**Hand-over note: selector valve for a pool filter builder**

The customer builds sand filters for private pools. He needs a hand-operated six-way backwash valve that hangs in the pipework beside the tank. Owners set it themselves, with the pump stopped: filter, waste, closed, backwash, recirculate and rinse. A knock must not shift it. It also needs a winter position that takes the load off the seal between its passages.

**Volume and cost:** 20,000 a year, at a factory cost of 24 dollars or less.

**Pipework (fixed).** Heights are from the faces of the two filter connections, which point down, 110 mm apart, either side of the valve's upright axis. The left one leads to the filter.
- Pump: front left, 36 mm off the axis, 141 mm up.
- Pool: front right, 36 mm off, 60 mm up.
- Waste: rear left, 36 mm off, 60 mm up.
- Front and rear faces stand 115 mm from the axis.
- All five take G2 unions to ISO 228, whose O-ring seats in a cone at the mouth.
- A side-piped version will follow, 227 mm over its side faces, 60 mm up. Here those places stay shut.

**Targets**
- Rated 3.5 bar at 20 °C, like the tank. Pumps normally run at 1 to 1.5 bar.
- 15 m³/h with no more than 0.3 bar lost.
- No more than 150 N of hand force.
- Everything, the moving hand control included, stays within a 300 mm circle about the axis.
- 2.5 kg at most, since only the pipes carry it.
- 1,000 changes of setting in chlorinated water.

The owner must be able to let out trapped air without tools, and see at the valve when the backwash water runs clear. Leave a place for a pressure gauge.

**Our shop** moulds plastic pool fittings. It has no unscrewing cores for moulded threads, and its presses cannot mould walls of 8 mm or more.

**Design reasoning**

**What the pressure does**

At 3.5 bar the water lifts a cover sealed at 93 mm radius with π × 93² × 0.35 = 9.5 kN. It also pushes down on whatever separates the pump from the other ports. Any wall between two passages may have full pressure on one side and none on the other. At 15 m³/h a 50 mm throat runs at 2.1 m/s, so I keep about 50 mm or more in the ports.

**A flat plate over six sectors**

The low ports open into a drum, which radial walls divide into 60 degree sectors. Anticlockwise from the right they are: from the filter, blind, waste, to the filter (two sectors in one chamber), and pool. The pump fills a cup above. A plate on the drum has a window over one sector and a hood that joins the three opposite; it shuts the other two. Turning it in 60 degree steps gives all six settings.

The plate could slide on its seal. Pressed down with 370 N, at a friction of 0.8 and a mean seal radius of 60 mm, it needs 18 N m. At mid-grip, 97 mm from the axis, that is 183 N, and the seal is scraped each time. So the plate lifts before it turns.

**Plastic housing, moulded in one**

Bronze would suit the water. But the cup's wall alone, 2π × 93 × 4.5 × 97 mm, is 255 cm³, or 2.2 kg of bronze. Even at 3 mm it is 1.5 kg, before drum and ports. ABS it is, and its low, even shrinkage helps to keep the seat flat. Cup and drum could be moulded apart and welded, but that adds a tool and a weld to every valve, against the cost aim. One moulding with four side slides does it, with the chambers open upward.

The cup's hoop stress is 0.35 × 91 / 4.5 = 7 MPa. A radial wall is 4 mm thick at the top and spans 64 mm. As a strip fixed at both ends it would see 0.35 × 64² / (2 × 4²) = 45 MPa, above ABS's yield of about 40. So 2 mm ties in the blind, waste and pool chambers prop every wall between hub and rim. Seventy-two gussets join the cup to the drum.

The port collars are 74 mm across and would be 8.5 mm thick around the tapping bore. A ring of eight slots cores each one. The side places are blind sockets, shut by the drum's wall; the side-piped version needs other cores there.

**A seal that forgives the handle's play**

I estimate 1.7 degrees of play each way, or 2.4 mm at the rim. A single lip in the middle of a 4 mm wall has only 2 mm to either edge and would drop off. So each spoke of the gasket has two lips, 3 mm apart, and one always stands on the wall.

The gasket is soft TPE, moulded into a groove under the plate. The spring squeezes it by 0.45 mm. Under water pressure the plate sinks 0.4 mm more, until the groove's walls land on the seat. They, not the lips, then carry π × 83.5² × 5/6 × 0.35 = 6.4 kN.

The plate is PP with 30% glass. A 14 mm pilot on the drum's hub enters its hollow foot, and more than 7 mm of its straight part stays engaged when lifted.

**Lift, swing, drop**

The spring is of 5 mm stainless wire, 44 mm across, with 4 active coils. Its rate is 70,000 × 5⁴ / (8 × 39³ × 4) = 23 N/mm. Fitted 16 mm short of its free length it gives 370 N, and 460 N when lifted.

The handle is pinned to the stem and rocks on a heel 17 mm from the pin. Pressing the grip through 14.3 degrees raises the stem 4 mm, where a shoulder stops it. The gasket is free after 0.45 mm. The handle's nose leaves its notch after about 2.3 mm, so the plate cannot turn on a loaded seal. The spring alone asks for 370 × 17 / 80 = 79 N at mid-grip. A longer arm would ease that, but the 300 mm circle limits it; at 135.5 mm the grip sweeps a radius of 133 mm.

The handle is glass-filled polyamide, hollow underneath. Its heel rides on an acetal washer, which spares the cover. Two more acetal washers between spring and cover slip on each other, so the spring does not wind up. For winter the nose rests in a shallow notch that holds the plate up by more than 1.5 mm.

**The cover**

A flat 4 mm disc, clamped at its edge, would see 0.75 × 0.35 × 93² / 4² = 142 MPa. So the ABS cover has 20 radial ribs and two hoops, 37 to 48 mm deep under its flat top. Its O-ring seals radially on a spigot, with about 20% squeeze, so the screws only hold the cover down: ten M6, 0.95 kN each from the water.

**Threads, air and sight**

Without unscrewing cores, the shop taps the five G2 ports and the two small holes. It turns the stem, bleed plug and sight glass after moulding, which also removes the mould seam under the O-rings of stem and plug. The plug has a wing for the fingers. A clear copolyester dome on the waste port shows the water. A blind boss opposite the plug can be drilled for a gauge.

Screws, nuts, O-rings and the grooved pin are bought. The spring is coiled to order, and the sight glass's seal is die-cut from sheet.

**Putting it together**

1. Mould the gasket onto the plate once the stem is turned, then fit the stem O-rings.
2. Add the spring and its two washers. Press the cover, with its O-ring, down over the stem.
3. While the press holds the spring, add the handle washer and handle, and drive in the pin.
4. Lower this unit into the body with the index marks in line.
5. Fit nuts and screws, and tighten crosswise to 1.4 N m.
6. Screw in the plug, then the sight glass on its seal. Test for leaks.

**Check against the brief**

- *Six settings and winter:* met.
- *Knocks:* missed in part. The notch stops a sideways knock, but one that also presses the grip down can free the nose. The handle needs a catch that keeps the grip up until the hand releases it; it adds to the cost, and its hold has to be tested.
- *Port places and G2 threads:* met; the side places are shut.
- *3.5 bar:* missed. Hoop stress is low, but I estimate local peaks of 35 to 38 MPa where the radial walls end, and 47, above ABS's yield, if the pump runs against the closed setting. The valve may stand a brief dead head, but not years at the rating, and a proof test at 1.5 times will yield the ABS locally. At 1 to 1.5 bar the peaks are far lower. The radial walls must be thicker, though everywhere under the 8 mm that the presses cannot mould, and better rounded into hub and rim, until they pass the proof test without yielding and bear 3.5 bar for years; their size has to be worked out and tested, and they will narrow the passages. The model that follows has neither this change nor those given under knocks and air, and all three hold up its release.
- *15 m³/h at 0.3 bar:* to be tested; I expect about 0.2, and more once the radial walls are thicker. The tightest place, about 30 mm, is under the hood, over a tie.
- *150 N:* to be tested. With friction I expect 120 N, and nearly 150 N if the seals run dry.
- *300 mm circle:* met; the port corners reach 136 mm from the axis.
- *2.5 kg:* to be weighed; the estimate is 1.9 kg.
- *1,000 changes:* to be tested.
- *Air:* missed in part. The plug works by hand, but it sits 141 mm up, so a pocket stays under the cover. The ribs must go on top of the cover, so that its underside, the spring's recess included, can lead all air up to a plug clear of the handle; the cover's strength and its room under the handle then have to be worked out again.
- *Clear water visible, place for a gauge:* met.
- *24 dollars:* not costed. The one-piece ABS body and the moulded-on gasket serve it.

Two points stay open, and one trade-off remains. The pin can sink 3.5 mm before the plate hangs from the handle, and long creep at full pressure may use all of that. How far cover and plate creep in years at 3.5 bar has to be worked out before release, and the cover stiffened or the handle's sole sloped more if it comes near 3.5 mm. Screw heads and nuts bear on bare ABS, so their preload will fade; the radial O-ring does not need it, but the plain nuts can then work loose. They must give way to locking nuts, which are taller and need more room behind the pump port; the model doesn't have them yet. The nut behind the pump port takes only a thin open spanner.

design.py (build123d, millimetres) builds the pieces and their assembly, and ends with product, the parts list, where each made piece names the folder of its shop programs. Its other words: bodies: what moves as one, the first standing still; joins: how the copies of a body hold; joints: a tree, each at 0 in the pose drawn; after: joints that move first; holds_by: the pair that keeps a setting, or hand, or load; stops: copies that meet at the end of a range; followers: pushed along until they touch; springs: their two ends; order: each copy with the way it comes from, and how far; show: about six seconds of the product at work; stands: false if it is held, hung or bolted down; mounted: what a wall, door or bench holds; comes_out: pulls right out; yearly: how many are made in a year; spec: the ratings, loads, sizes and flows of such a product.

FILE: design.py
"""Six-way side-mount backwash valve for a pool filter, 2 inch, 3.5 bar, in its filter setting."""
from math import cos, radians, sin, tan

from build123d import *


WALL, RIB, WEB, PLAY = 4, 3, 2, 0.3
DRAFT, MORE_DRAFT = 0.5, 0.7
LEAN = tan(radians(DRAFT))
SEAM_STOCK = 0.3  # turned off stem and bleed plug, so that no mould seam runs under their O-rings
SETTINGS = {"filter": 0, "waste": -60, "closed": -120, "backwash": 180, "recirculate": 120, "rinse": 60}
BAR = 3.5

# Heights above the bottom ports' faces
DRUM_Z, CUP_Z, FLANGE_Z, JOINT_Z = 25.5, 89, 174, 186
LOW_Z, PUMP_Z, SPRING_Z, PIN_Z = 60, 141, 143, 214
MOAT_Z, SEAT_Z, GUIDE_Z, WELL_Z = 91.7, 100, 177, 198
STEM_SEAL_Z = (183.5, 190.5)

# Body
DRUM_R, CUP_R, RIM_R = 85, 95, 96
CUP_WALL = 4.4
HUB_R, CHAMBER_R, SEAT_R, LAND = 17.5, 81.5, 86, 4  # the seat's hub, both edges of its ring, its width on a divider
CORNER_R = 2  # where a divider meets hub and drum
PILOT_D, PILOT_H = 20.2, 14  # on the hub; it centres the plate, seated or lifted
# From filter, blind, waste, to filter, pool: both dividers, and the radius of a tie that props them at mid-span
CHAMBERS = [(-30, 30, None), (30, 90, 51), (90, 150, 42), (150, 270, None), (270, 330, 42)]
SIDE_X, END_Y, PORT_X, BOTTOM_X = 113.5, 115, 36, 55
PORT_D, PORT_L, THROAT_D, BLEND = 74, 28, 50, 0.8
PORT_TAP, PORT_DEPTH, PORT_CONE = 26, 29.5, 63  # a union's O-ring seats in the cone at the thread's mouth
# A ring of slots cores each port's collar, since the press moulds no wall of 8.5 mm
PORT_SLOTS, PORT_SLOT_R = 8, (32.7, 35.4)
NECK_D, THROAT_END, LOW_WEB_R = 64.5, 70, 82.2  # the last is the outside of the web round the pool and waste throats
SADDLE, SADDLE_L = (-180 / PORT_SLOTS, 90), 6  # over this arc a collar runs on to the wall
SIDE_L, SIDE_BORE = 40, 66
SLEEVE_D = 62.5  # round a port's bore, inside the body
GUSSETS, GUSSET_R, GUSSET_Z = 72, 89, 112  # they cross the moat, pass the plate's rim and run out on the cup's wall
BRACE, BRACE_Z = 210, 50  # a knee ties the double chamber's wall to its floor and the hub
BRANCH_D, BRANCH_L, BRANCH_X, BRANCH_Y = 41, 30, 83, 65
SLOT_DEPTH = 22  # in the branch's wall
BOSS_D, BOSS_X = 19, 98.5
LABEL_Z, LABEL_H, LABEL_ARC, LABEL_R = 109, 15, 22, 95.7
MOUTH_R, MOUTH_DEPTH, SPIGOT_R = 93, 8.4, 90.2  # the cover's O-ring ISO 3601 is squeezed 20% and fills 78% of this gland
LEAD_W, LEAD_H = 1, 2.8  # its 20 degree lead-in
BOLTS, BOLT_R, BOLT_HOLE = 10, 103.5, 6.6
LUG_R, LUG_FLANK, VALLEY_R, SEAM = 9, 40, 22, 0.6
SKIRT, BOLT_BOSS, POCKET_R = 2.3, 12, 96
NUT_NOTCH = (8.6, 10.4, 5.5)
INDEX_W, INDEX_Y, INDEX_DOWN, INDEX_UP = 5.5, 93, 9, 3

# Cover, from the joint
FLANGE_H, TOP_H, RING_H = 13.5, 23, 24
BAND_R, TOP_R, RING_R, SEGMENTS = 90, 81, 40.5, 24
WELL_R, WELL_MOUTH_R = 26.5, 29.5
NOTCH_W, NOTCH_R, NOTCH_LEAD = 9, 36.5, 2
NOTCH_DEPTH, NOTCH_FOOT, WINTER_DEPTH, WINTER_L = 16.5, 27, 2, 15
SINK_D, SINK_DEPTH = 13, 2.5
PIP, PIP_D = (45.5, -26.5), 3
SPIGOT_L, SPIGOT_STEP, WELL_FLOOR = 12, 4, 5
RIBS, RIB_DROP, HOOP_R, HOOP_T = 2 * BOLTS, 25, 63, 3.5  # the ribs deepen toward the inner hoop

# Valve plate, from the seat
HOOD_H, POST_D = 48.5, 28
PLATE_R, PLATE_GAP, RIM_H, HOOD_TOP_R = 86.5, 2.5, 11, 48
STEM_D, STEM_FLATS, CORE_R, CORE_END = 24, 16, 6.4, 107.5
GROOVE_D, GROOVE_W, GROOVE_R, GROOVE_EDGE = 18.5, 4.8, 0.5, 0.2  # glands of the stem's O-rings ISO 3601
SPOKES, GASKET_R, GASKET_HUB_R = (90, 150, 210, 270), 83.5, 12.9
GASKET_W, GASKET_H, LIP_W, LIP_H, GATE_W = 3, 4, 0.5, 3.4, 6
TWIN, FURROW = GASKET_W / 2, 2.4  # a spoke has a lip to each side, so one stays on the divider through the handle's play
SQUEEZE = 0.45  # of the 35 Shore A lips by the spring's 370 N
STOP_GAP = 0.4  # the water presses the plate down so much further; then the groove's walls bear on the seat
SHUT_OFF = GASKET_W / 2 + 1.1
LIFT, PRESS = 4, 14.3  # the plate rises so far when the grip goes down so many degrees
IDLE = 18.3  # degrees that the grip can be raised before the nose meets the floor of its notch

# Spring and washers
WIRE, SPRING_D = 5, 44
COILS, SPRING_FREE = 4, 63
SLIP_D, SLIP_BORE, SLIP_T = 46, 33, 1.5  # the spring's two washers
WASHER_D, WASHER_T = 44, 2  # the handle's washer
SPRING_L = WELL_Z - WELL_FLOOR - 2 * SLIP_T - SPRING_Z

# Handle, from the pin: x along the sloping arm; heel and nose are given upright
BALL_R, PIN_D, PIN_L, SLOPE = 25, 8, 50, 27
PIN_GRIP = 0.05  # interference on the shank of the grooved pin ISO 8745; its ridges add 0.3
PIN_PLAY = 0.2  # in the stem
HEEL_X, HEEL_R, HEEL_ARC, SKIRT_L = 17, 7, 20, 15
SOLE_TILT = 11.5  # the pin can sink 3.5 mm, so the plate stays seated when the cover bulges
HEEL_WALL, HEEL_ROOT = 4.5, 15.5
UPRIGHT = Rot(Y=SLOPE)
ROCKER = UPRIGHT * Pos(HEEL_X, 0, WELL_Z + WASHER_T + HEEL_R - PIN_Z)
SOLE = Plane(ROCKER * Rot(Y=SOLE_TILT) * Pos(Z=-HEEL_R))
HEEL = (ROCKER * Rot(Y=-HEEL_ARC) * Pos(Z=-HEEL_R)).position
CHEEK_Y, CHEEK_T, NOSE_WALL = STEM_D / 2 + 0.5, 2.4, 3.2
NOSE_W, NOSE = 9, [(-32.5, -14), (-35, -1), (-29, 18), (-6.5, 24.5)]
TOOTH = [(-60, -5), (-47, -6.4), (-41, 0)]  # the nose's underside, from the heel along the sole
# Place, half width and height of the flank, half width and height of the back's edge, height of the crown
ARM = [(4.2, 25.6, 2, 19.8, 16.2, 25.6), (18, 22, 3, 16.5, 16.5, 23.5), (32, 18.5, 7, 14, 17.5, 22.5),
       (48, 15, 12, 11.5, 19, 22.5), (66, 12.5, 16.5, 9.5, 21, 22.5), (92, 11, 18, 7.5, 20, 21)]
BELLY = [(32, 0), (82, 6.5), (136, -3)]
GRIP_W, REACH = 28.5, 135.5
GRIP_SIDE = [(70, 10), (83, GRIP_W / 2, 20), (REACH, GRIP_W / 2, 13.5)]
GRIP_TOP = [(70, 13), (93, 23, 10), (115, 19.5, 150), (140, 14)]
CROSS_RIBS = (48, 70, 94, 114)

# Ports ISO 228 G2, bleed plug G1/4 and sight glass G3/4: major diameter, pitch, tapping size
G2, G2_PITCH, G2_CORE = 59.61, 2.309, 57
G14, G14_PITCH, G14_CORE = 13.16, 1.337, 11.8
G34, G34_PITCH, G34_CORE = 26.44, 1.814, 24.5
COLLAR_D, COLLAR_H, HEX_AF, HEX_H = 18, 3.5, 14, 3
GLAND_D, GLAND_H = 16.8, 1.2  # a lip on the boss rings the plug's O-ring and stops its collar
WING_T, WING = 4, [(5, 5.5), (14, 13, 4), (6.5, 20.5, 2)]
PLUG_L, PLUG_BORE, VENT, G14_SINK = 8.5, 6.5, 1.5, 13.7
GLASS_D, GLASS_GAP, GLASS_OUT = 27.5, 3.2, 22.5
GLASS_BORE, GLASS_NOSE, GLASS_THREAD, BRANCH_TAP, BRANCH_DEPTH = 19, 22.5, 9, 13.5, 17
SEAL_D, SEAL_BORE, SEAL_T, SEAL_SQUEEZE = 24, 18, 4, 0.45
GLASS_END = SEAL_T - SEAL_SQUEEZE - BRANCH_DEPTH

# Pan head screw ISO 7045, nut ISO 4032, and O-rings ISO 3601 by bore and cord
SCREW_D, SCREW_L, HEAD_D, HEAD_H = 6, 30, 12, 4.6
NUT_AF, NUT_H = 10, 5.2
COVER_RING, STEM_RING, PLUG_RING = (175, 3.55), (18, 3.55), (13, 1.5)
FITTED_RING = (SPIGOT_R + MOUTH_R - COVER_RING[1], COVER_RING[1])  # the cover's, stretched 3% to cling to its spigot

# Each port's face, z inward and x toward the valve's axis, and the lengths of its collar and its bore
PORTS = {
    "pump": (Plane((-PORT_X, -END_Y, PUMP_Z), (1, 0, 0), (0, 1, 0)), PORT_L, 55),
    "pool": (Plane((PORT_X, -END_Y, LOW_Z), (-1, 0, 0), (0, 1, 0)), PORT_L, 79),
    "waste": (Plane((-PORT_X, END_Y, LOW_Z), (1, 0, 0), (0, -1, 0)), PORT_L, 79),
    "to filter": (Plane((-BOTTOM_X, 0, 0), (1, 0, 0), (0, 0, 1)), 35, PORT_DEPTH + RIB),
    "from filter": (Plane((BOTTOM_X, 0, 0), (-1, 0, 0), (0, 0, 1)), 35, PORT_DEPTH + RIB),
}
# This version is piped to the filter from below; the drum's wall shuts both side ports
SIDES = [Plane((side * SIDE_X, 0, LOW_Z), (0, 1, 0), (-side, 0, 0)) for side in (-1, 1)]
# The faces of the small bosses, z outward
BLEED = Plane((-BOSS_X, 0, PUMP_Z), (0, 0, 1), (-1, 0, 0))
GAUGE = Plane((BOSS_X, 0, PUMP_Z), (0, 0, 1), (1, 0, 0))
BRANCH = Plane((-BRANCH_X, BRANCH_Y, LOW_Z), (0, 0, 1), (-1, 0, 0))
JOINT = Plane((0, 0, JOINT_Z), (1, 0, 0), (0, 0, -1))
BOLT_PLACES = list(PolarLocations(BOLT_R, BOLTS, 90))


def outline(*corners, on=Plane.XZ):
    """A sketch through corners (a, b), or (a, b, radius) where rounded."""
    with BuildSketch(on) as sketch:
        Polygon(*[c[:2] for c in corners], align=None)
        for a, b, radius in (c for c in corners if len(c) == 3):
            fillet(sketch.vertices().sort_by_distance((a, b))[0], radius)
    return sketch.sketch


def turned(*corners):
    """A solid of revolution about z through corners (r, z)."""
    with BuildPart() as solid:
        revolve(outline(*corners), Axis.Z)
    return solid.part


def rod(d, length, taper=0):
    """A round along z that narrows by taper degrees a side."""
    return turned((0, 0), (d / 2, 0), (d / 2 - abs(length) * tan(radians(taper)), length), (0, length))


def polar(r, angle):
    return r * cos(radians(angle)), r * sin(radians(angle))


def sector(inner, outer, start, end, inset, corner):
    """A sector of a ring, with its straight sides set in and its corners rounded."""
    with BuildSketch() as sketch:
        with Locations(Rot(Z=start)):
            Circle(outer)
            Circle(inner, mode=Mode.SUBTRACT)
        for angle in (start + 90, end - 90):
            split(bisect_by=Plane(polar(inset, angle), z_dir=polar(1, angle)))
        fillet(sketch.vertices(), corner)
    return sketch.sketch


def star(inset=0, valley_r=VALLEY_R):
    """The flange: lugs with scallops between them."""
    flank, half = BOLT_R * cos(radians(LUG_FLANK)) + LUG_R - inset, 180 / BOLTS
    tip = flank / cos(radians(LUG_FLANK)), LUG_R - inset
    valley = flank / cos(radians(LUG_FLANK - half)), valley_r
    return outline(*[(*polar(r, 90 + k * half), corner) for k, (r, corner) in enumerate([tip, valley] * BOLTS)], on=Plane.XY)


def flange_pockets(rim, valley_r):
    """Core a flange from the joint; two ribs tie each screw's boss to the rim"""
    with BuildSketch() as sketch:
        add(star(SKIRT, valley_r))
        with Locations(BOLT_PLACES):
            Rectangle(2 * BOLT_BOSS, BOLT_BOSS, mode=Mode.SUBTRACT)
            with Locations((-BOLT_BOSS, 0)):
                Rectangle(BOLT_BOSS, BOLT_BOSS - 2 * RIB)
        Circle(rim, mode=Mode.SUBTRACT)
        fillet([v for v in sketch.vertices() if Vector(v).length < rim + 0.01 and abs(v.Y) > 1], 0.7)
    return sketch.sketch


def shell():
    """The outside of drum and cup."""
    return turned((0, DRUM_Z), (DRUM_R - (CUP_Z - DRUM_Z) * LEAN, DRUM_Z, 2.5), (DRUM_R, CUP_Z), (CUP_R, CUP_Z, 4), (RIM_R, JOINT_Z), (0, JOINT_Z))


def boss(length):
    """A port's outside, along z from its face."""
    return turned((0, 0), (PORT_D / 2, 0, 1), (PORT_D / 2 + length * LEAN, length), (0, length))


def collar(length):
    with BuildPart() as solid:
        add(boss(length + SADDLE_L))
        with BuildSketch(Plane.XY.offset(length)):
            Circle(PORT_D)
            add(sector(THROAT_D / 2, PORT_D, *SADDLE, -0.5, 1), mode=Mode.SUBTRACT)
        extrude(amount=SADDLE_L, mode=Mode.SUBTRACT)
    return solid.part


def port_slots(name):
    """They pass through the collar, or end on the wall behind it."""
    face, length, _ = PORTS[name]
    with BuildPart() as slots:
        with BuildSketch(face), PolarLocations(0, PORT_SLOTS, SADDLE[0]):
            add(sector(*PORT_SLOT_R, 0, 360 / PORT_SLOTS, 0.7, 0.6))
        extrude(amount=length + SADDLE_L, taper=DRAFT)
        add(face * collar(length), mode=Mode.INTERSECT)
        add([shell(), *[side * boss(SIDE_L) for side in SIDES]], mode=Mode.SUBTRACT)
    return slots.part


def side_bore(face):
    """The hollow of a blind side port"""
    with BuildPart() as bore:
        add(face * rod(SIDE_BORE, SIDE_L, DRAFT))
        add([shell(), *sleeves()], mode=Mode.SUBTRACT)
    return bore.part


def sleeves():
    """The walls that stay round the ends of the bottom ports, inside the body"""
    return [PORTS[name][0] * rod(SLEEVE_D, PORT_DEPTH + RIB, DRAFT) for name in ("to filter", "from filter")]


def port_bore(name):
    """A port as moulded: cone, tapping bore and throat."""
    face, _, reach = PORTS[name]
    mouth, depth = G2_CORE / 2 + 0.15, PORT_DEPTH if "filter" in name else reach
    with BuildPart() as bore:
        add(face * turned((0, 0), (PORT_CONE / 2, 0), (mouth, PORT_CONE / 2 - mouth), (mouth - depth * LEAN, depth), (0, depth)))
        # The pump port has no web round its throat, since the tap must run out into the cup
        if name in ("pool", "waste"):
            add(rod(2 * LOW_WEB_R, JOINT_Z, -DRAFT), mode=Mode.SUBTRACT)
        add(face * rod(THROAT_D + 2 * PORT_DEPTH * LEAN, reach, DRAFT))
        # Half of the pool's and the waste's core goes on and opens a window in the tie
        with Locations(face.offset(THROAT_END)):
            Box(PORT_D, PORT_D, PORT_D, align=(Align.MAX, Align.CENTER, Align.MIN), mode=Mode.SUBTRACT)
    return bore.part


def branch_slots():
    """Four slots core the wall of the sight glass's branch"""
    with BuildPart() as room:
        with BuildSketch(BRANCH):
            add([sector(G34 / 2 + 2.6, BRANCH_D / 2 - SKIRT, angle - 45, angle + 45, 1.2, 0.6) for angle in range(0, 360, 90)])
        extrude(amount=-SLOT_DEPTH, taper=DRAFT)
        add([PORTS["waste"][0] * rod(SLEEVE_D, END_Y, DRAFT), rod(2 * DRUM_R - 1, SEAT_Z)], mode=Mode.SUBTRACT)
    return room.part


def nut_notch():
    """Room for the nut behind the pump port; it cuts the collar's outer skin only"""
    with BuildPart() as room, Locations(BOLT_PLACES[4].position + (0, 0, FLANGE_Z)):
        Box(*NUT_NOTCH, align=(Align.CENTER, Align.CENTER, Align.MAX))
    return room.part


def upright_rib(angle, foot, top, width):
    """The section of a rib that runs out from the axis."""
    root = width / 2 + (top - foot) * LEAN
    return outline((-root, foot), (root, foot), (width / 2, top), (-width / 2, top), on=Plane.YZ.rotated((0, 0, angle)))


def chambers():
    """Five chambers under the seat, less the ties and the knee"""
    with BuildPart() as room:
        for start, end, tie in CHAMBERS:
            with BuildSketch(Plane.XY.offset(SEAT_Z), mode=Mode.PRIVATE) as plan:
                add(sector(HUB_R, CHAMBER_R, start, end, LAND / 2, CORNER_R))
                if tie:
                    with PolarLocations(tie, 1, (start + end) / 2):
                        Rectangle(WEB, CHAMBER_R, mode=Mode.SUBTRACT)
                    fillet(plan.vertices(Select.LAST), 0.8)
            extrude([-face for face in plan.sketch.faces()], SEAT_Z - DRUM_Z - WALL, taper=DRAFT)
        add(sleeves(), mode=Mode.SUBTRACT)
        with BuildPart(mode=Mode.SUBTRACT):
            extrude(upright_rib(BRACE, DRUM_Z, SEAT_Z, SKIRT), DRUM_R)
            add(turned((0, BRACE_Z), (BOTTOM_X, BRACE_Z, 25), (DRUM_R, SEAT_Z), (0, SEAT_Z)), mode=Mode.SUBTRACT)
    return room.part


def make_body(tapped=True):
    inside, pilot, tip = CUP_R - CUP_WALL, PILOT_D / 2, SEAT_Z + PILOT_H
    with BuildPart() as body:
        # Drum and cup, their bosses, and the flange
        add(shell())
        add([face * boss(SIDE_L) for face in SIDES])
        fillet(body.edges(Select.NEW), BLEND)
        add(BRANCH * turned((0, 0), (BRANCH_D / 2, 0, 1), (BRANCH_D / 2 + BRANCH_L * LEAN, -BRANCH_L), (0, -BRANCH_L)))
        add([face * rod(BOSS_D, -5, -25) for face in (BLEED, GAUGE)])
        add(BLEED * ring(BOSS_D, GLAND_D, GLAND_H))
        extrude(Pos(Z=FLANGE_Z) * star(), JOINT_Z - FLANGE_Z, taper=DRAFT)
        chamfer(body.edges().group_by(Axis.Z)[-1], SEAM)
        # Collars and necks meet the wall without a blend
        for face, length, reach in PORTS.values():
            add([face * collar(length), face.offset(length) * rod(NECK_D, reach - length, DRAFT)])
        # The raised field of the warning label
        with BuildSketch(Plane.XZ.rotated((0, 0, 180 - LABEL_ARC / 2))), Locations((LABEL_R, LABEL_Z)):
            Rectangle(WEB, LABEL_H, align=(Align.MAX, Align.MIN))
        revolve(axis=Axis.Z, revolution_arc=LABEL_ARC)
        # Index rib, which the cover's mark lines up with
        with Locations((-PORT_X, -INDEX_Y, JOINT_Z)):
            Box(INDEX_W, RIB, INDEX_DOWN, align=(Align.CENTER, Align.MIN, Align.MAX))
        # The cup, with the O-ring's rebate in its mouth and a moat with gussets round the seat
        with BuildPart(mode=Mode.SUBTRACT):
            revolve(outline((0, SEAT_Z), (SEAT_R, SEAT_Z), (SEAT_R + 0.1, MOAT_Z), (inside - 0.1, MOAT_Z), (inside + 0.7, JOINT_Z - MOUTH_DEPTH),
                            (MOUTH_R - 0.06, JOINT_Z - MOUTH_DEPTH), (MOUTH_R, JOINT_Z - LEAD_H), (MOUTH_R + LEAD_W, JOINT_Z), (0, JOINT_Z)), Axis.Z)
            with BuildPart(mode=Mode.PRIVATE) as gusset:
                extrude(upright_rib(0, CUP_Z, GUSSET_Z, RIB), CUP_R)
                add(turned((CHAMBER_R, CUP_Z), (CUP_R, CUP_Z), (inside + 0.2, GUSSET_Z), (GUSSET_R, SEAT_Z, RIB), (CHAMBER_R, SEAT_Z)),
                    mode=Mode.INTERSECT)
            with PolarLocations(0, GUSSETS):
                add(gusset.part, mode=Mode.SUBTRACT)
        add(chambers(), mode=Mode.SUBTRACT)
        # The pilot, and the core that hollows it and the hub
        add(turned((0, SEAT_Z), (pilot, SEAT_Z), (pilot - PILOT_H * LEAN, tip - 2), (pilot - 1.5, tip), (0, tip)))
        add([Pos(Z=DRUM_Z) * rod(2 * (HUB_R - RIB), SEAT_Z - WALL - DRUM_Z, DRAFT),
             Pos(Z=SEAT_Z - WALL) * rod(PILOT_D - 2 * RIB, PILOT_H, 1)], mode=Mode.SUBTRACT)
        add([*map(port_bore, PORTS), *map(port_slots, PORTS), *map(side_bore, SIDES)], mode=Mode.SUBTRACT)
        # The gauge boss stays blind; the sight glass's branch has a ledge for the seal and a cored wall
        add([BLEED * rod(G14_CORE, -PLUG_L, DRAFT), GAUGE * rod(G14_CORE, -RIB, DRAFT), BRANCH * rod(G34_CORE, -BRANCH_DEPTH, DRAFT),
             BRANCH * rod(SEAL_BORE, -BRANCH_L, DRAFT)], mode=Mode.SUBTRACT)
        add([branch_slots(), nut_notch()], mode=Mode.SUBTRACT)
        add([Pos(Z=FLANGE_Z) * place * rod(BOLT_HOLE, JOINT_Z - FLANGE_Z, -DRAFT) for place in BOLT_PLACES], mode=Mode.SUBTRACT)
        extrude(JOINT * flange_pockets(POCKET_R, 1), JOINT_Z - FLANGE_Z - WALL, taper=DRAFT, mode=Mode.SUBTRACT)
        if tapped:
            bleed = turned((0, 0), (G14_SINK / 2, 0), (G14 / 2, (G14 - G14_SINK) / 2), (G14 / 2, -PLUG_L), (0, -PLUG_L))
            add([BLEED * bleed, BRANCH * rod(G34, -BRANCH_TAP), *[face * rod(G2, PORT_TAP) for face, *_ in PORTS.values()]], mode=Mode.SUBTRACT)
    return body.part

def make_cover():
    floor, guide, roof = WELL_Z - JOINT_Z, GUIDE_Z - JOINT_Z, TOP_H - WALL
    bore, inner, step, under = (STEM_D + PLAY) / 2, SPIGOT_R - SKIRT, MOUTH_R - PLAY, floor - WELL_FLOOR
    with BuildPart() as cover:
        # Flange, spigot and dome
        extrude(star(), FLANGE_H, taper=MORE_DRAFT)
        fillet(cover.edges().group_by(Axis.Z)[-1], 1)
        chamfer(cover.edges().group_by(Axis.Z)[0], SEAM)
        revolve(outline((0, -RIB_DROP), (NOTCH_R + WALL + 1, -RIB_DROP), (SPIGOT_R - 0.1, -SPIGOT_L, 1), (SPIGOT_R, -SPIGOT_STEP),
                        (step - 0.05, -SPIGOT_STEP), (step, 0), (BAND_R, FLANGE_H), (TOP_R, TOP_H), (RING_R, TOP_H), (RING_R - 1.5, RING_H),
                        (0, RING_H)), Axis.Z)
        # Underside: the stem's guide and the spring's seat, then cells between radial ribs and two hoops
        revolve(outline((0, guide), (SLIP_BORE / 2 - 0.35, guide), ((SLIP_BORE - PLAY) / 2, under), (NOTCH_R, under),
                        (NOTCH_R + 0.3, -RIB_DROP), (0, -RIB_DROP)), Axis.Z, mode=Mode.SUBTRACT)
        with BuildPart(mode=Mode.PRIVATE) as cells:
            with BuildSketch(Plane.XY.offset(-RIB_DROP)):
                for span in ((NOTCH_R + HOOP_T, HOOP_R - HOOP_T / 2), (HOOP_R + HOOP_T / 2, inner)):
                    add(sector(*span, 0, 360 / RIBS, WEB / 2, 0.7))
            extrude(amount=roof + RIB_DROP, taper=DRAFT)
            revolve(outline((TOP_R - 1.5, roof), (BAND_R, FLANGE_H - 5.5), (BAND_R, roof)), Axis.Z, mode=Mode.SUBTRACT)
        with PolarLocations(0, RIBS):
            add(cells.part, mode=Mode.SUBTRACT)
        with BuildSketch(Plane.XY.offset(under)):
            add([sector(WELL_R + WALL, NOTCH_R - 0.3, angle, angle + 60, NOTCH_W / 2 + RIB, 1.2) for angle in SETTINGS.values()])
        extrude(amount=roof - under, taper=1, mode=Mode.SUBTRACT)
        # The well and the stem's bore
        revolve(outline((0, guide), (bore + 0.7, guide), (bore + (floor - guide) * LEAN, guide + 1.5), (bore, floor), (WELL_R, floor),
                        (WELL_R + 1, RING_H - NOTCH_LEAD), (WELL_MOUTH_R, RING_H), (0, RING_H)), Axis.Z, mode=Mode.SUBTRACT)
        # A notch with lead-ins for each setting, its floor hanging below the well's; and the shallow winter notch
        low = RING_H - NOTCH_DEPTH - RIB
        pad = outline((SLIP_D / 2 + 1, under), (NOTCH_FOOT - 1, low), (NOTCH_R + 1, low), (NOTCH_R + 1, under))
        extrude([Rot(Z=angle) * pad.face() for angle in SETTINGS.values()], NOTCH_W / 2 + SKIRT, both=True)
        with BuildPart(mode=Mode.PRIVATE) as notch:
            for depth, foot, r, w in ((NOTCH_DEPTH, NOTCH_FOOT, NOTCH_R - 0.6, NOTCH_W), (NOTCH_LEAD, NOTCH_FOOT / 2, NOTCH_R - 0.4, NOTCH_W + PLAY),
                                      (0, NOTCH_FOOT / 2, NOTCH_R, NOTCH_W + 2 * NOTCH_LEAD)):
                with BuildSketch(Plane((foot, 0, RING_H - depth))):
                    Rectangle(r - foot, w, align=(Align.MIN, Align.CENTER))
            loft(ruled=True)
        add([Rot(Z=angle) * notch.part for angle in SETTINGS.values()], mode=Mode.SUBTRACT)
        with BuildSketch(Plane.XY.offset(RING_H)), Locations((0, NOTCH_R)):
            RectangleRounded(NOTCH_W + 1, WINTER_L, 2, align=(Align.CENTER, Align.MAX))
        extrude(amount=-WINTER_DEPTH, mode=Mode.SUBTRACT)
        # Grooves part the band into segments
        band = Vector(TOP_R - BAND_R, 0, TOP_H - FLANGE_H)
        vee = outline((BAND_R - 0.8, 0), (BAND_R + 0.4, -1), (BAND_R + 0.4, 1), on=Plane.XY.offset(FLANGE_H))
        groove = extrude(vee, band.length, dir=band.normalized(), mode=Mode.PRIVATE)
        with PolarLocations(0, SEGMENTS):
            add(groove, mode=Mode.SUBTRACT)
        # The gate's pip and the index mark
        add(Pos(*PIP, TOP_H) * rod(PIP_D, RING_H - TOP_H))
        with Locations((-PORT_X, -INDEX_Y, 0)):
            Box(INDEX_W, RIB, INDEX_UP, align=(Align.CENTER, Align.MIN, Align.MIN))
        # Screw holes, sunk for the heads
        sunk = FLANGE_H - SINK_DEPTH
        hole = turned((0, 0), (BOLT_HOLE / 2 + 0.1, 0), (BOLT_HOLE / 2, sunk), (SINK_D / 2, sunk), (SINK_D / 2, FLANGE_H), (0, FLANGE_H))
        add([place * hole for place in BOLT_PLACES], mode=Mode.SUBTRACT)
        extrude(flange_pockets(step, VALLEY_R + SKIRT), FLANGE_H - WALL, taper=MORE_DRAFT, mode=Mode.SUBTRACT)
    return cover.part


def spider(width):
    """The gasket's plan: a rim, a hub ring and four spokes"""
    with BuildSketch() as sketch:
        Circle(GASKET_R + width / 2)
        Circle(GASKET_HUB_R - width / 2, mode=Mode.SUBTRACT)
        for start, end in zip(SPOKES, (*SPOKES[1:], SPOKES[0])):
            add(sector(GASKET_HUB_R + width / 2, GASKET_R - width / 2, start, end, TWIN + width / 2, 1), mode=Mode.SUBTRACT)
    return sketch.sketch


def hood_room():
    """The passage under the hood"""
    roof, pocket = SPRING_Z - SEAT_Z - RIB, SPRING_D / 2 + 0.5
    inner, outer = GASKET_HUB_R + SHUT_OFF, GASKET_R - SHUT_OFF
    with BuildPart() as room:
        revolve(outline((inner, 0), (outer, 0), (outer - 0.1, PLATE_GAP), (HOOD_TOP_R - 2.5, HOOD_H - WALL, 14), (pocket + 6, HOOD_H - WALL, 3),
                        (pocket + 2, roof, 3), (inner + 0.4, roof, 1)), Axis.Z)
        split(bisect_by=Plane((TWIN + SHUT_OFF, 0, 0), z_dir=(1, 0, -LEAN)))
    return room.part


def make_valve_plate(stock=0):
    """With stock: as moulded, before the stem's journal and glands are turned."""
    top, seat, pin = PLATE_GAP + WALL, SPRING_Z - SEAT_Z, PIN_Z - SEAT_Z
    post, stem, flat, pocket = POST_D / 2, STEM_D / 2, STEM_FLATS / 2, SPRING_D / 2 + 0.5
    shoulder, neck = GUIDE_Z - LIFT - SEAT_Z, WELL_Z + WASHER_T - LIFT - SEAT_Z
    with BuildPart() as plate:
        # Hood over three sectors, with the spring's seat on top
        revolve(outline((0, top), (GASKET_R, top), (HOOD_TOP_R, HOOD_H, 18), (pocket + 0.5, HOOD_H, 1), (pocket, seat), (0, seat)), Axis.Z)
        split(bisect_by=Plane((TWIN + SHUT_OFF - WALL, 0, top), z_dir=(1, 0, -LEAN)))
        # Rimmed disc, post and stem
        revolve(outline((0, PLATE_GAP), (PLATE_R, PLATE_GAP), (PLATE_R - 0.1, RIM_H), (PLATE_R - WEB, RIM_H), (PLATE_R - WEB - 0.1, top),
                        (post + 0.6, top), (post, shoulder), (stem, shoulder), (stem, pin + stem), (0, pin + stem)), Axis.Z)
        if stock:
            add(Pos(Z=shoulder) * rod(STEM_D + 2 * stock, neck - shoulder))
        # Two ribs flank the window and share the spring's seat with the hood
        with BuildPart(mode=Mode.PRIVATE) as rib:
            extrude(outline((0, top), (PLATE_R - 1, top), (PLATE_R - 1, RIM_H - 1), (pocket + 2, HOOD_H, 1.5), (pocket + 0.5, HOOD_H),
                            (pocket, seat), (0, seat)), WALL, both=True)
            wedge = outline((-WALL / 2, top), (WALL / 2, top), (RIB / 2, HOOD_H), (-RIB / 2, HOOD_H), on=Plane.YZ.offset(stem))
            extrude(wedge, PLATE_R, mode=Mode.INTERSECT)
        add([Rot(Z=angle) * rib.part for angle in SPOKES[1:3]])
        # The gasket's groove between two walls, with a gap for its gate; window and inside of the hood
        extrude(Pos(Z=STOP_GAP) * spider(2 * (PLATE_R - GASKET_R)), PLATE_GAP - STOP_GAP)
        extrude(spider(GASKET_W), GASKET_H, mode=Mode.SUBTRACT)
        with Locations((PLATE_R, 0)):
            Box(2 * GASKET_W, GATE_W, 2 * GASKET_H, mode=Mode.SUBTRACT)
        extrude(sector(GASKET_HUB_R + SHUT_OFF, GASKET_R - SHUT_OFF, *SPOKES[1:3], TWIN + SHUT_OFF, 1), top, taper=1, mode=Mode.SUBTRACT)
        add(hood_room(), mode=Mode.SUBTRACT)
        # Stem: blind core, seal grooves, flatted head and cross hole
        revolve(outline((0, 0), (GASKET_HUB_R - SHUT_OFF, 0), (post - 4.4, shoulder - 3), (CORE_R, shoulder + 2),
                        (CORE_R - 0.3, CORE_END), (0, CORE_END)), Axis.Z, mode=Mode.SUBTRACT)
        with BuildSketch(Plane.XZ), Locations([(GROOVE_D / 2 + stock, z - SEAT_Z) for z in STEM_SEAL_Z]):
            RectangleRounded(stem, GROOVE_W - 2 * stock, GROOVE_R, align=(Align.MIN, Align.CENTER))
        revolve(axis=Axis.Z, mode=Mode.SUBTRACT)
        fillet(plate.edges(Select.NEW), GROOVE_EDGE)
        with BuildSketch(Plane.XZ):
            Polygon((-post, neck - 2), (-flat, neck + 4), (-flat, pin), (flat, pin), (flat, neck + 4), (post, neck - 2),
                    (post, pin + post), (-post, pin + post), align=None)
            with Locations((0, pin)):
                Circle(flat, mode=Mode.SUBTRACT)
                Circle((PIN_D + PIN_PLAY) / 2)
        extrude(amount=post, both=True, mode=Mode.SUBTRACT)
    return plate.part


def make_gasket():
    with BuildPart() as gasket:
        extrude(Pos(Z=-SQUEEZE) * spider(GASKET_W), SQUEEZE + GASKET_H)
        lip = gasket.faces().sort_by(Axis.Z)[0]
        chamfer(lip.edges(), (GASKET_W - LIP_W) / 2, LIP_H, reference=lip)
        # A furrow parts each spoke's two lips; those of hub and rim close its ends
        with BuildSketch(Plane.XY.offset(-SQUEEZE)), Locations([Rot(Z=angle) * Pos((GASKET_HUB_R + GASKET_R) / 2) for angle in SPOKES]):
            SlotOverall(GASKET_R - GASKET_HUB_R - LIP_W, 2 * TWIN - LIP_W)
        extrude(amount=FURROW, taper=20, mode=Mode.SUBTRACT)
    return gasket.part


def arm(wall=0):
    """Arm and grip, reaching below their belly; with a wall, the room inside them."""
    low = -4 - wall
    with BuildPart() as solid:
        side = [(x - wall if x == REACH else x, y - wall, *[r - wall for r in radius]) for x, y, *radius in GRIP_SIDE]
        extrude(outline(*[(x, -y, *radius) for x, y, *radius in side], *side[::-1], on=Plane.XY.offset(low)), 2 * BALL_R, taper=DRAFT)
        profile = outline(*GRIP_TOP, (GRIP_TOP[-1][0], -BALL_R), (GRIP_TOP[0][0], -BALL_R))
        extrude(Pos(Z=-wall) * profile, GRIP_W, both=True, mode=Mode.INTERSECT)
        if not wall:
            top = solid.faces().filter_by(lambda face: face.normal_at().Z > 0.5)
            fillet(top.edges() & (solid.faces() - top).edges(), 2.5)
        for place, half, flank, back, edge, crown in ARM:
            half, flank, back, edge, crown = half - wall, flank - wall / 4, back - wall * 0.7, edge - wall * 0.75, crown - wall
            with BuildSketch(Plane.YZ.offset(place)):
                with BuildLine():
                    foot = half + (flank - low) * 1.5 * LEAN
                    Line((foot, low), (half, flank))
                    RadiusArc((half, flank), (back, edge), -BALL_R - 2 * place)
                    mirror(about=Plane.YZ)
                    Line((foot, low), (-foot, low))
                    ThreePointArc((back, edge), (0, crown), (-back, edge))
                make_face()
        loft()
        if not wall:
            chamfer([e for e in solid.edges().group_by(Axis.X)[0] if e.center().Z > low + 1], 1.2)
    return solid.part


def nose(wall=0):
    """The nose; with a wall, the slot inside it."""
    half = NOSE_W / 2 - wall
    with BuildPart() as solid:
        extrude(UPRIGHT * Pos(wall, 0, -wall) * outline(*NOSE, (NOSE[-1][0], NOSE[0][1])), half + 0.5, both=True)
        if not wall:
            chamfer([e for e in solid.edges().filter_by(Axis.Y, reverse=True) if e.center().Z > 0 and e.center().length > BALL_R], 2.2)
        with BuildSketch(Plane.XY.offset(-BALL_R)):
            Rectangle(REACH, 2 * half + 0.5)
        extrude(amount=3 * BALL_R, taper=MORE_DRAFT, mode=Mode.INTERSECT)
    return solid.part


def belly():
    """All that lies under the arm's lower edge."""
    with BuildPart() as solid:
        with BuildSketch(Plane.XZ):
            with BuildLine():
                ThreePointArc(*BELLY)
                Polyline(BELLY[0], (-REACH, 0), (-REACH, -REACH), (2 * REACH, -REACH), (2 * REACH, BELLY[2][1]), BELLY[2])
            make_face()
        extrude(amount=REACH, both=True)
    return solid.part


def handle_room():
    """Cored from below, leaving two cheeks for the pin, the heel's wall and cross ribs"""
    inner = BALL_R - WALL
    with BuildPart() as room:
        add(arm(RIB))
        Sphere(inner + 0.8, rotation=(90, 0, -110))
        add(rod(2 * inner + 2, -BALL_R))
        add(nose(NOSE_WALL))
        with BuildSketch(Plane.XY.offset(-BALL_R)):
            Rectangle(REACH, 2 * inner, align=(Align.MIN, Align.CENTER))
            Circle(BALL_R - 0.1, mode=Mode.SUBTRACT)
            with Locations([(place, 0) for place in CROSS_RIBS]):
                Rectangle(1.1, 2 * BALL_R, mode=Mode.SUBTRACT)
            with BuildSketch():
                Circle(inner + 0.6)
                split(bisect_by=Plane.YZ.offset(inner - 1), keep=Keep.BOTTOM)
                with GridLocations(0, 2 * CHEEK_Y + CHEEK_T, 1, 2):
                    Rectangle(2 * BALL_R, CHEEK_T, mode=Mode.SUBTRACT)
                with Locations((STEM_FLATS / 2 + 0.8, 0)):
                    Rectangle(HEEL_WALL, 2 * CHEEK_Y, align=(Align.MIN, Align.CENTER), mode=Mode.SUBTRACT)
                Rectangle(BALL_R + 3.5, NOSE_W, align=(Align.MAX, Align.CENTER))
        extrude(amount=2 * BALL_R + 5, taper=MORE_DRAFT, mode=Mode.INTERSECT)
    return room.part


def sole():
    """All that lies under heel, sole and nose"""
    tooth = [SOLE.from_local_coords((x, 0, z)) for x, z in TOOTH]
    with BuildPart() as solid:
        with BuildSketch(Plane.XZ):
            with BuildLine():
                heel = RadiusArc((SOLE.origin.X, SOLE.origin.Z), (HEEL.X, HEEL.Z), -HEEL_R)
                Polyline(heel @ 1, (HEEL_ROOT, -SKIRT_L), (BALL_R, -SKIRT_L), (BALL_R, -REACH), (tooth[0].X, -REACH),
                         *[(p.X, p.Z) for p in tooth], heel @ 0)
            make_face()
        extrude(amount=2 * BALL_R, both=True)
    return solid.part


def make_handle():
    with BuildPart() as handle:
        # The arm's back is one smooth loft, without patch lines across it
        add(arm())
        add(belly(), mode=Mode.SUBTRACT)
        Sphere(BALL_R, rotation=(90, 0, -110))
        add(nose())
        # The sole clears the washer except at the heel
        Box(HEEL_ROOT + 0.5, 2 * (CHEEK_Y + RIB), BALL_R, align=(Align.MIN, Align.CENTER, Align.MAX))
        add(sole(), mode=Mode.SUBTRACT)
        add(handle_room(), mode=Mode.SUBTRACT)
        with Locations(Plane.XZ):
            Hole((PIN_D - PIN_GRIP) / 2)
    return handle.part


def make_bleed_plug(stock=0):
    """With stock: as moulded, before its shank and the collar's sealing face are turned."""
    top, shank = COLLAR_H + HEX_H, G14 / 2 + stock
    with BuildPart() as plug:
        with BuildSketch(Plane.XY.offset(COLLAR_H - 1)):
            RegularPolygon(HEX_AF / 2, 6, major_radius=False)
        extrude(amount=top)
        add(turned((0, 0), (COLLAR_D / 2, 0), (COLLAR_D / 2, top - 1), (HEX_AF / 2 - 0.5, top), (0, top + 0.3)), mode=Mode.INTERSECT)
        revolve(outline((0, COLLAR_H + 0.5), (COLLAR_D / 2, COLLAR_H), (COLLAR_D / 2, GLAND_H - stock), (shank, GLAND_H - 1.5 * stock),
                        (shank, 1 + stock - PLUG_L), (G14 / 2 - 1, -PLUG_L), (0, -PLUG_L)), Axis.Z)
        with BuildPart() as wing:
            extrude(outline(*WING, *[(-a, *rest) for a, *rest in WING[::-1]]), WING_T / 2, both=True)
            fillet([e for e in wing.edges().filter_by(Axis.Y, reverse=True) if e.center().Z > top], 0.8)
        # The core, and a slot along the thread that lets air out after one turn
        add(Pos(Z=-PLUG_L) * rod(PLUG_BORE, PLUG_L + COLLAR_H, 1), mode=Mode.SUBTRACT)
        with Locations((0, G14 / 2, -G14_PITCH)):
            Box(VENT, 2 * VENT, PLUG_L, align=(Align.CENTER, Align.CENTER, Align.MAX), mode=Mode.SUBTRACT)
    return plug.part


def make_sight_glass(stock=0):
    """With stock: as moulded, before its spigot is turned."""
    centre = GLASS_OUT - GLASS_D / 2
    spigot = [(G34 / 2, GLASS_GAP), (G34 / 2, 1 - GLASS_THREAD), (GLASS_NOSE / 2, -GLASS_THREAD), (GLASS_NOSE / 2, GLASS_END)]
    if stock:
        spigot = [(G34 / 2 + stock + 0.15, GLASS_GAP), (G34 / 2 + stock, GLASS_END)]
    with BuildPart() as glass:
        with BuildSketch(Plane.XZ):
            with BuildLine():
                outside = CenterArc((0, centre), GLASS_D / 2, 0, 90)
                inside = CenterArc((0, centre), GLASS_BORE / 2 - 0.2, 0, 90)
                Line(outside @ 1, inside @ 1)
                Polyline(outside @ 0, (GLASS_D / 2 + 0.1, GLASS_GAP), *spigot, (GLASS_BORE / 2, GLASS_END), inside @ 0)
            make_face()
        revolve(axis=Axis.Z)
    return glass.part


def ring(outside, bore, height):
    with BuildPart() as solid:
        with BuildSketch():
            Circle(outside / 2)
            Circle(bore / 2, mode=Mode.SUBTRACT)
        extrude(amount=height)
    return solid.part


def make_spring():
    return ring(SPRING_D, SPRING_D - 2 * WIRE, SPRING_L)


def make_spring_washer():
    return ring(SLIP_D, SLIP_BORE, SLIP_T)


def make_handle_washer():
    return ring(WASHER_D, STEM_D + 2 * PLAY, WASHER_T)


def make_flat_seal():
    return ring(SEAL_D, SEAL_BORE, SEAL_T)


def make_o_ring(bore, cord):
    with BuildPart() as o_ring:
        Torus((bore + cord) / 2, cord / 2)
    return o_ring.part


def make_handle_pin():
    with BuildPart() as pin:
        Cylinder(PIN_D / 2, PIN_L, align=(Align.CENTER, Align.CENTER, Align.MIN))
        chamfer(pin.edges().filter_by(GeomType.CIRCLE), 0.8)
        # Three grooves run out at the middle; the ridges that they raise are not drawn
        groove = extrude(outline((PIN_D / 2 - 1, 0), (PIN_D, 0), (PIN_D / 2 + 0.1, PIN_L / 2)), 0.4, both=True, mode=Mode.PRIVATE)
        with PolarLocations(0, 3):
            add(groove, mode=Mode.SUBTRACT)
    return pin.part


def make_cover_screw():
    shank, head = SCREW_D / 2, HEAD_D / 2
    with BuildPart() as screw:
        revolve(outline((0, -SCREW_L), (shank, -SCREW_L), (shank, 0), (head, 0), (head, 2.5), (shank, HEAD_H, head), (0, HEAD_H)), Axis.Z)
        chamfer(screw.edges().filter_by(GeomType.CIRCLE).sort_by(Axis.Z)[0], 0.6)
        for plane in (Plane.XZ, Plane.YZ):
            extrude(outline((-3.6, 5), (-1, 1.2), (1, 1.2), (3.6, 5), on=plane), 0.6, both=True, mode=Mode.SUBTRACT)
    return screw.part


def make_nut():
    bore, flat = SCREW_D / 2, NUT_AF / 2
    with BuildPart() as nut:
        with BuildSketch():
            RegularPolygon(flat, 6, major_radius=False)
        extrude(amount=NUT_H)
        add(turned((bore, 0), (flat, 0), (flat + 1, 0.6), (flat + 1, NUT_H - 0.6), (flat, NUT_H), (bore, NUT_H)), mode=Mode.INTERSECT)
    return nut.part


if __name__ == "__main__":
    screw, nut = make_cover_screw(), make_nut()
    spring_washer, stem_ring = make_spring_washer(), make_o_ring(*STEM_RING)
    assembly = Compound(children=[
        Location() * make_body(),  # Body-1
        Location((0, 0, JOINT_Z)) * make_cover(),  # Cover-1
        Location((0, 0, JOINT_Z - (MOUTH_DEPTH + SPIGOT_STEP) / 2)) * make_o_ring(*FITTED_RING),  # Cover O-ring-1
        Location((0, 0, SEAT_Z)) * make_valve_plate(),  # Valve plate-1
        Location((0, 0, SEAT_Z)) * make_gasket(),  # Gasket-1
        *[Location((0, 0, z)) * stem_ring for z in STEM_SEAL_Z],  # Stem O-ring
        Location((0, 0, SPRING_Z)) * make_spring(),  # Spring-1
        *[Location((0, 0, SPRING_Z + SPRING_L + k * SLIP_T)) * spring_washer for k in range(2)],  # Spring washer
        Location((0, 0, WELL_Z)) * make_handle_washer(),  # Handle washer-1
        Location((0, 0, PIN_Z), (0, -SLOPE, 0)) * make_handle(),  # Handle-1
        Location((0, PIN_L / 2, PIN_Z), (90, 0, 0)) * make_handle_pin(),  # Handle pin-1
        *[Location((0, 0, JOINT_Z + FLANGE_H - SINK_DEPTH)) * place * screw for place in BOLT_PLACES],  # Cover screw
        *[Location(place.position + (0, 0, FLANGE_Z), (180, 0, 0)) * nut for place in BOLT_PLACES],  # Nut
        BLEED.location * make_bleed_plug(),  # Bleed plug-1
        BLEED.offset(GLAND_H / 2).location * make_o_ring(*PLUG_RING),  # Plug O-ring-1
        BRANCH.location * make_sight_glass(),  # Sight glass-1
        BRANCH.offset(-BRANCH_DEPTH).location * make_flat_seal(),  # Flat seal-1
    ])


def thread(male, d, pitch, face, length):
    return {"male": male, "d": d, "pitch": pitch, "from": face.origin, "to": face.offset(-length).origin}

def flow(source, drain, setting):
    """Water from port to port in a setting; the closed setting stops it."""
    return {"of": "water", "bar": BAR, "in": PORTS[source][0].offset(5).origin, "out": PORTS[drain][0].offset(5).origin, "bore": 36,
            "open": {"select.turn": SETTINGS[setting], "press": 0}, "shut": {"select.turn": SETTINGS["closed"], "press": 0}}


def select(setting):
    """Press the grip, swing it round and let go."""
    return [{"move": {"press": PRESS}, "seconds": 0.5}, {"move": {"select.turn": SETTINGS[setting]}, "seconds": 1.2},
            {"move": {"press": 0}, "seconds": 0.4}]


UP, DOWN, LEFT, RIGHT = [0, 0, 1], [0, 0, -1], [-1, 0, 0], [1, 0, 0]
STAINLESS = {"material": "stainless steel 316", "finish": "stainless steel"}
NBR = {"material": "rubber NBR", "finish": "black rubber"}
product = {
    "name": "Six-way backwash valve, side mount, 2 inch",
    "yearly": 20000,
    "pieces": {
        "Body": {"folder": "body", "material": "ABS", "finish": "white plastic",
                 "threads": [thread(False, G14, G14_PITCH, BLEED, PLUG_L), thread(False, G34, G34_PITCH, BRANCH, BRANCH_TAP),
                             *[thread(False, G2, G2_PITCH, face, -PORT_TAP) for face, *_ in PORTS.values()]]},
        "Cover": {"folder": "cover", "material": "ABS", "finish": "white plastic"},
        "Valve plate": {"folder": "valve_plate", "material": "PP-GF30", "finish": "grey plastic"},
        "Gasket": {"folder": "gasket", "material": "TPE", "finish": "black rubber"},
        "Handle": {"folder": "handle", "material": "PA6-GF30", "finish": "black plastic"},
        "Handle washer": {"folder": "handle_washer", "material": "acetal (POM)", "finish": "white plastic"},
        "Spring washer": {"folder": "spring_washer", "material": "acetal (POM)", "finish": "white plastic"},
        "Spring": {"folder": "spring", "material": "stainless steel 304", "finish": "stainless steel"},
        "Bleed plug": {"folder": "bleed_plug", "material": "PP-GF30", "finish": "black plastic",
                       "threads": [thread(True, G14, G14_PITCH, Plane.XY, PLUG_L)]},
        "Sight glass": {"folder": "sight_glass", "material": "copolyester", "finish": "clear",
                        "threads": [thread(True, G34, G34_PITCH, Plane.XY, GLASS_THREAD)]},
        "Flat seal": {"folder": "flat_seal", **NBR},
        "Cover O-ring": {"bought": "ORING {}x{}".format(*COVER_RING), **NBR},
        "Stem O-ring": {"bought": "ORING {}x{}".format(*STEM_RING), **NBR},
        "Plug O-ring": {"bought": "ORING {}x{}".format(*PLUG_RING), **NBR},
        "Handle pin": {"bought": f"grooved pin ISO 8745 {PIN_D}x{PIN_L}", "grams": 20, **STAINLESS},
        "Cover screw": {"bought": f"ISO7045 M{SCREW_D}x{SCREW_L}", **STAINLESS},
        "Nut": {"bought": f"ISO4032 M{SCREW_D}", **STAINLESS},
    },
    "bodies": {
        "housing": ["Body-1"],
        "plate": ["Valve plate-1", "Gasket-1", "Stem O-ring-1", "Stem O-ring-2"],
        "handle": ["Handle-1", "Handle pin-1"],
        "plug": ["Bleed plug-1", "Plug O-ring-1"],
    },
    "joins": [["Gasket-1", "Valve plate-1", "overmould"], ["Handle pin-1", "Handle-1", "press"]],
    "joints": [
        {"name": "select", "type": "turn-slide", "on": "housing", "moves": "plate", "at": [0, 0, WELL_Z], "axis": UP, "range": [0, LIFT],
         "after": {"press": PRESS}, "holds_by": ["Handle-1", "Cover-1"]},
        {"name": "press", "type": "hinge", "on": "plate", "moves": "handle", "at": [0, 0, PIN_Z], "axis": [0, 1, 0], "range": [-IDLE, PRESS],
         "holds_by": ["Handle-1", "Handle washer-1"]},  # it rests on its heel, and goes further only against the spring
        {"name": "bleed", "type": "screw", "on": "housing", "moves": "plug", "at": BLEED.origin, "axis": LEFT, "pitch": G14_PITCH,
         "range": [0, 360 * PLUG_L / G14_PITCH], "comes_out": True},
    ],
    "followers": [{"joint": "select.slide", "between": ["Handle-1", "Handle washer-1"], "toward": -1}],
    "stops": [{"joint": "select.slide", "at": LIFT, "between": ["Valve plate-1", "Cover-1"]}],
    "springs": [{"copy": "Spring-1", "from": ["plate", [0, 0, SPRING_Z]], "to": ["housing", [0, 0, SPRING_Z + SPRING_L]]}],
    "order": [
        {"put": ["Body-1"]},
        {"group": "head", "steps": [
            {"put": ["Valve plate-1"]},
            {"put": ["Gasket-1"], "from": DOWN, "travel": 10},  # it is moulded onto the plate, not put on
            {"put": ["Stem O-ring-1", "Stem O-ring-2"], "from": UP, "travel": 50},
            {"put": ["Spring-1"], "from": UP, "travel": 90},
            {"put": ["Spring washer-1"], "from": UP, "travel": 50},
            {"put": ["Spring washer-2"], "from": UP, "travel": 50},
            {"group": "cover", "steps": [{"put": ["Cover-1"]}, {"put": ["Cover O-ring-1"], "from": DOWN, "travel": 20}]},
            {"put": ["@cover"], "from": UP, "travel": 60},
            {"put": ["Handle washer-1"], "from": UP, "travel": 40},
            {"put": ["Handle-1"], "from": UP, "travel": 40},
            {"put": ["Handle pin-1"], "from": [0, 1, 0], "travel": 60},  # plain end first, while a press holds the cover down on the spring
        ]},
        {"put": ["@head"], "from": UP, "travel": 100},
        *[{"put": [f"Nut-{k}" for k in lugs], "from": side, "travel": 30} for side, lugs in ((LEFT, (2, 3, 4, 5)), (RIGHT, (1, 6, 7, 8, 9, 10)))],
        {"put": [f"Cover screw-{k + 1}" for k in range(BOLTS)], "from": UP, "travel": 40},  # to 1.4 N m: the radial O-ring needs no preload
        {"group": "plug", "steps": [{"put": ["Bleed plug-1"]}, {"put": ["Plug O-ring-1"], "from": RIGHT, "travel": 15}]},
        {"put": ["@plug"], "from": LEFT, "travel": 30},  # screwed in until its collar meets the lip
        {"put": ["Flat seal-1"], "from": LEFT, "travel": 40},
        {"put": ["Sight glass-1"], "from": LEFT, "travel": 40},  # screwed in a quarter turn past touching its seal
    ],
    "show": [*select("backwash"), *select("rinse"), *select("filter")],
    "stands": False,
    "mounted": ["Body-1"],
    "spec": {
        "size": [None, 2 * END_Y, 288],
        "mates": [["Body-1", "G2"]],
        "work": [{"drive": "press", "by": "arm", "out": "select.slide", "travel": LIFT}],
        "loads": [{"in": "Body-1", "bar": BAR}, {"in": "Cover-1", "bar": BAR}, {"in": "Sight glass-1", "bar": BAR}, {"joint": "press", "newtons": 150}],
        "flows": [
            flow("pump", "to filter", "filter"), flow("from filter", "pool", "filter"),
            flow("pump", "from filter", "backwash"), flow("to filter", "waste", "backwash"),
            flow("pump", "to filter", "rinse"), flow("from filter", "waste", "rinse"),
            flow("pump", "waste", "waste"), flow("pump", "pool", "recirculate"),
        ],
    },
}
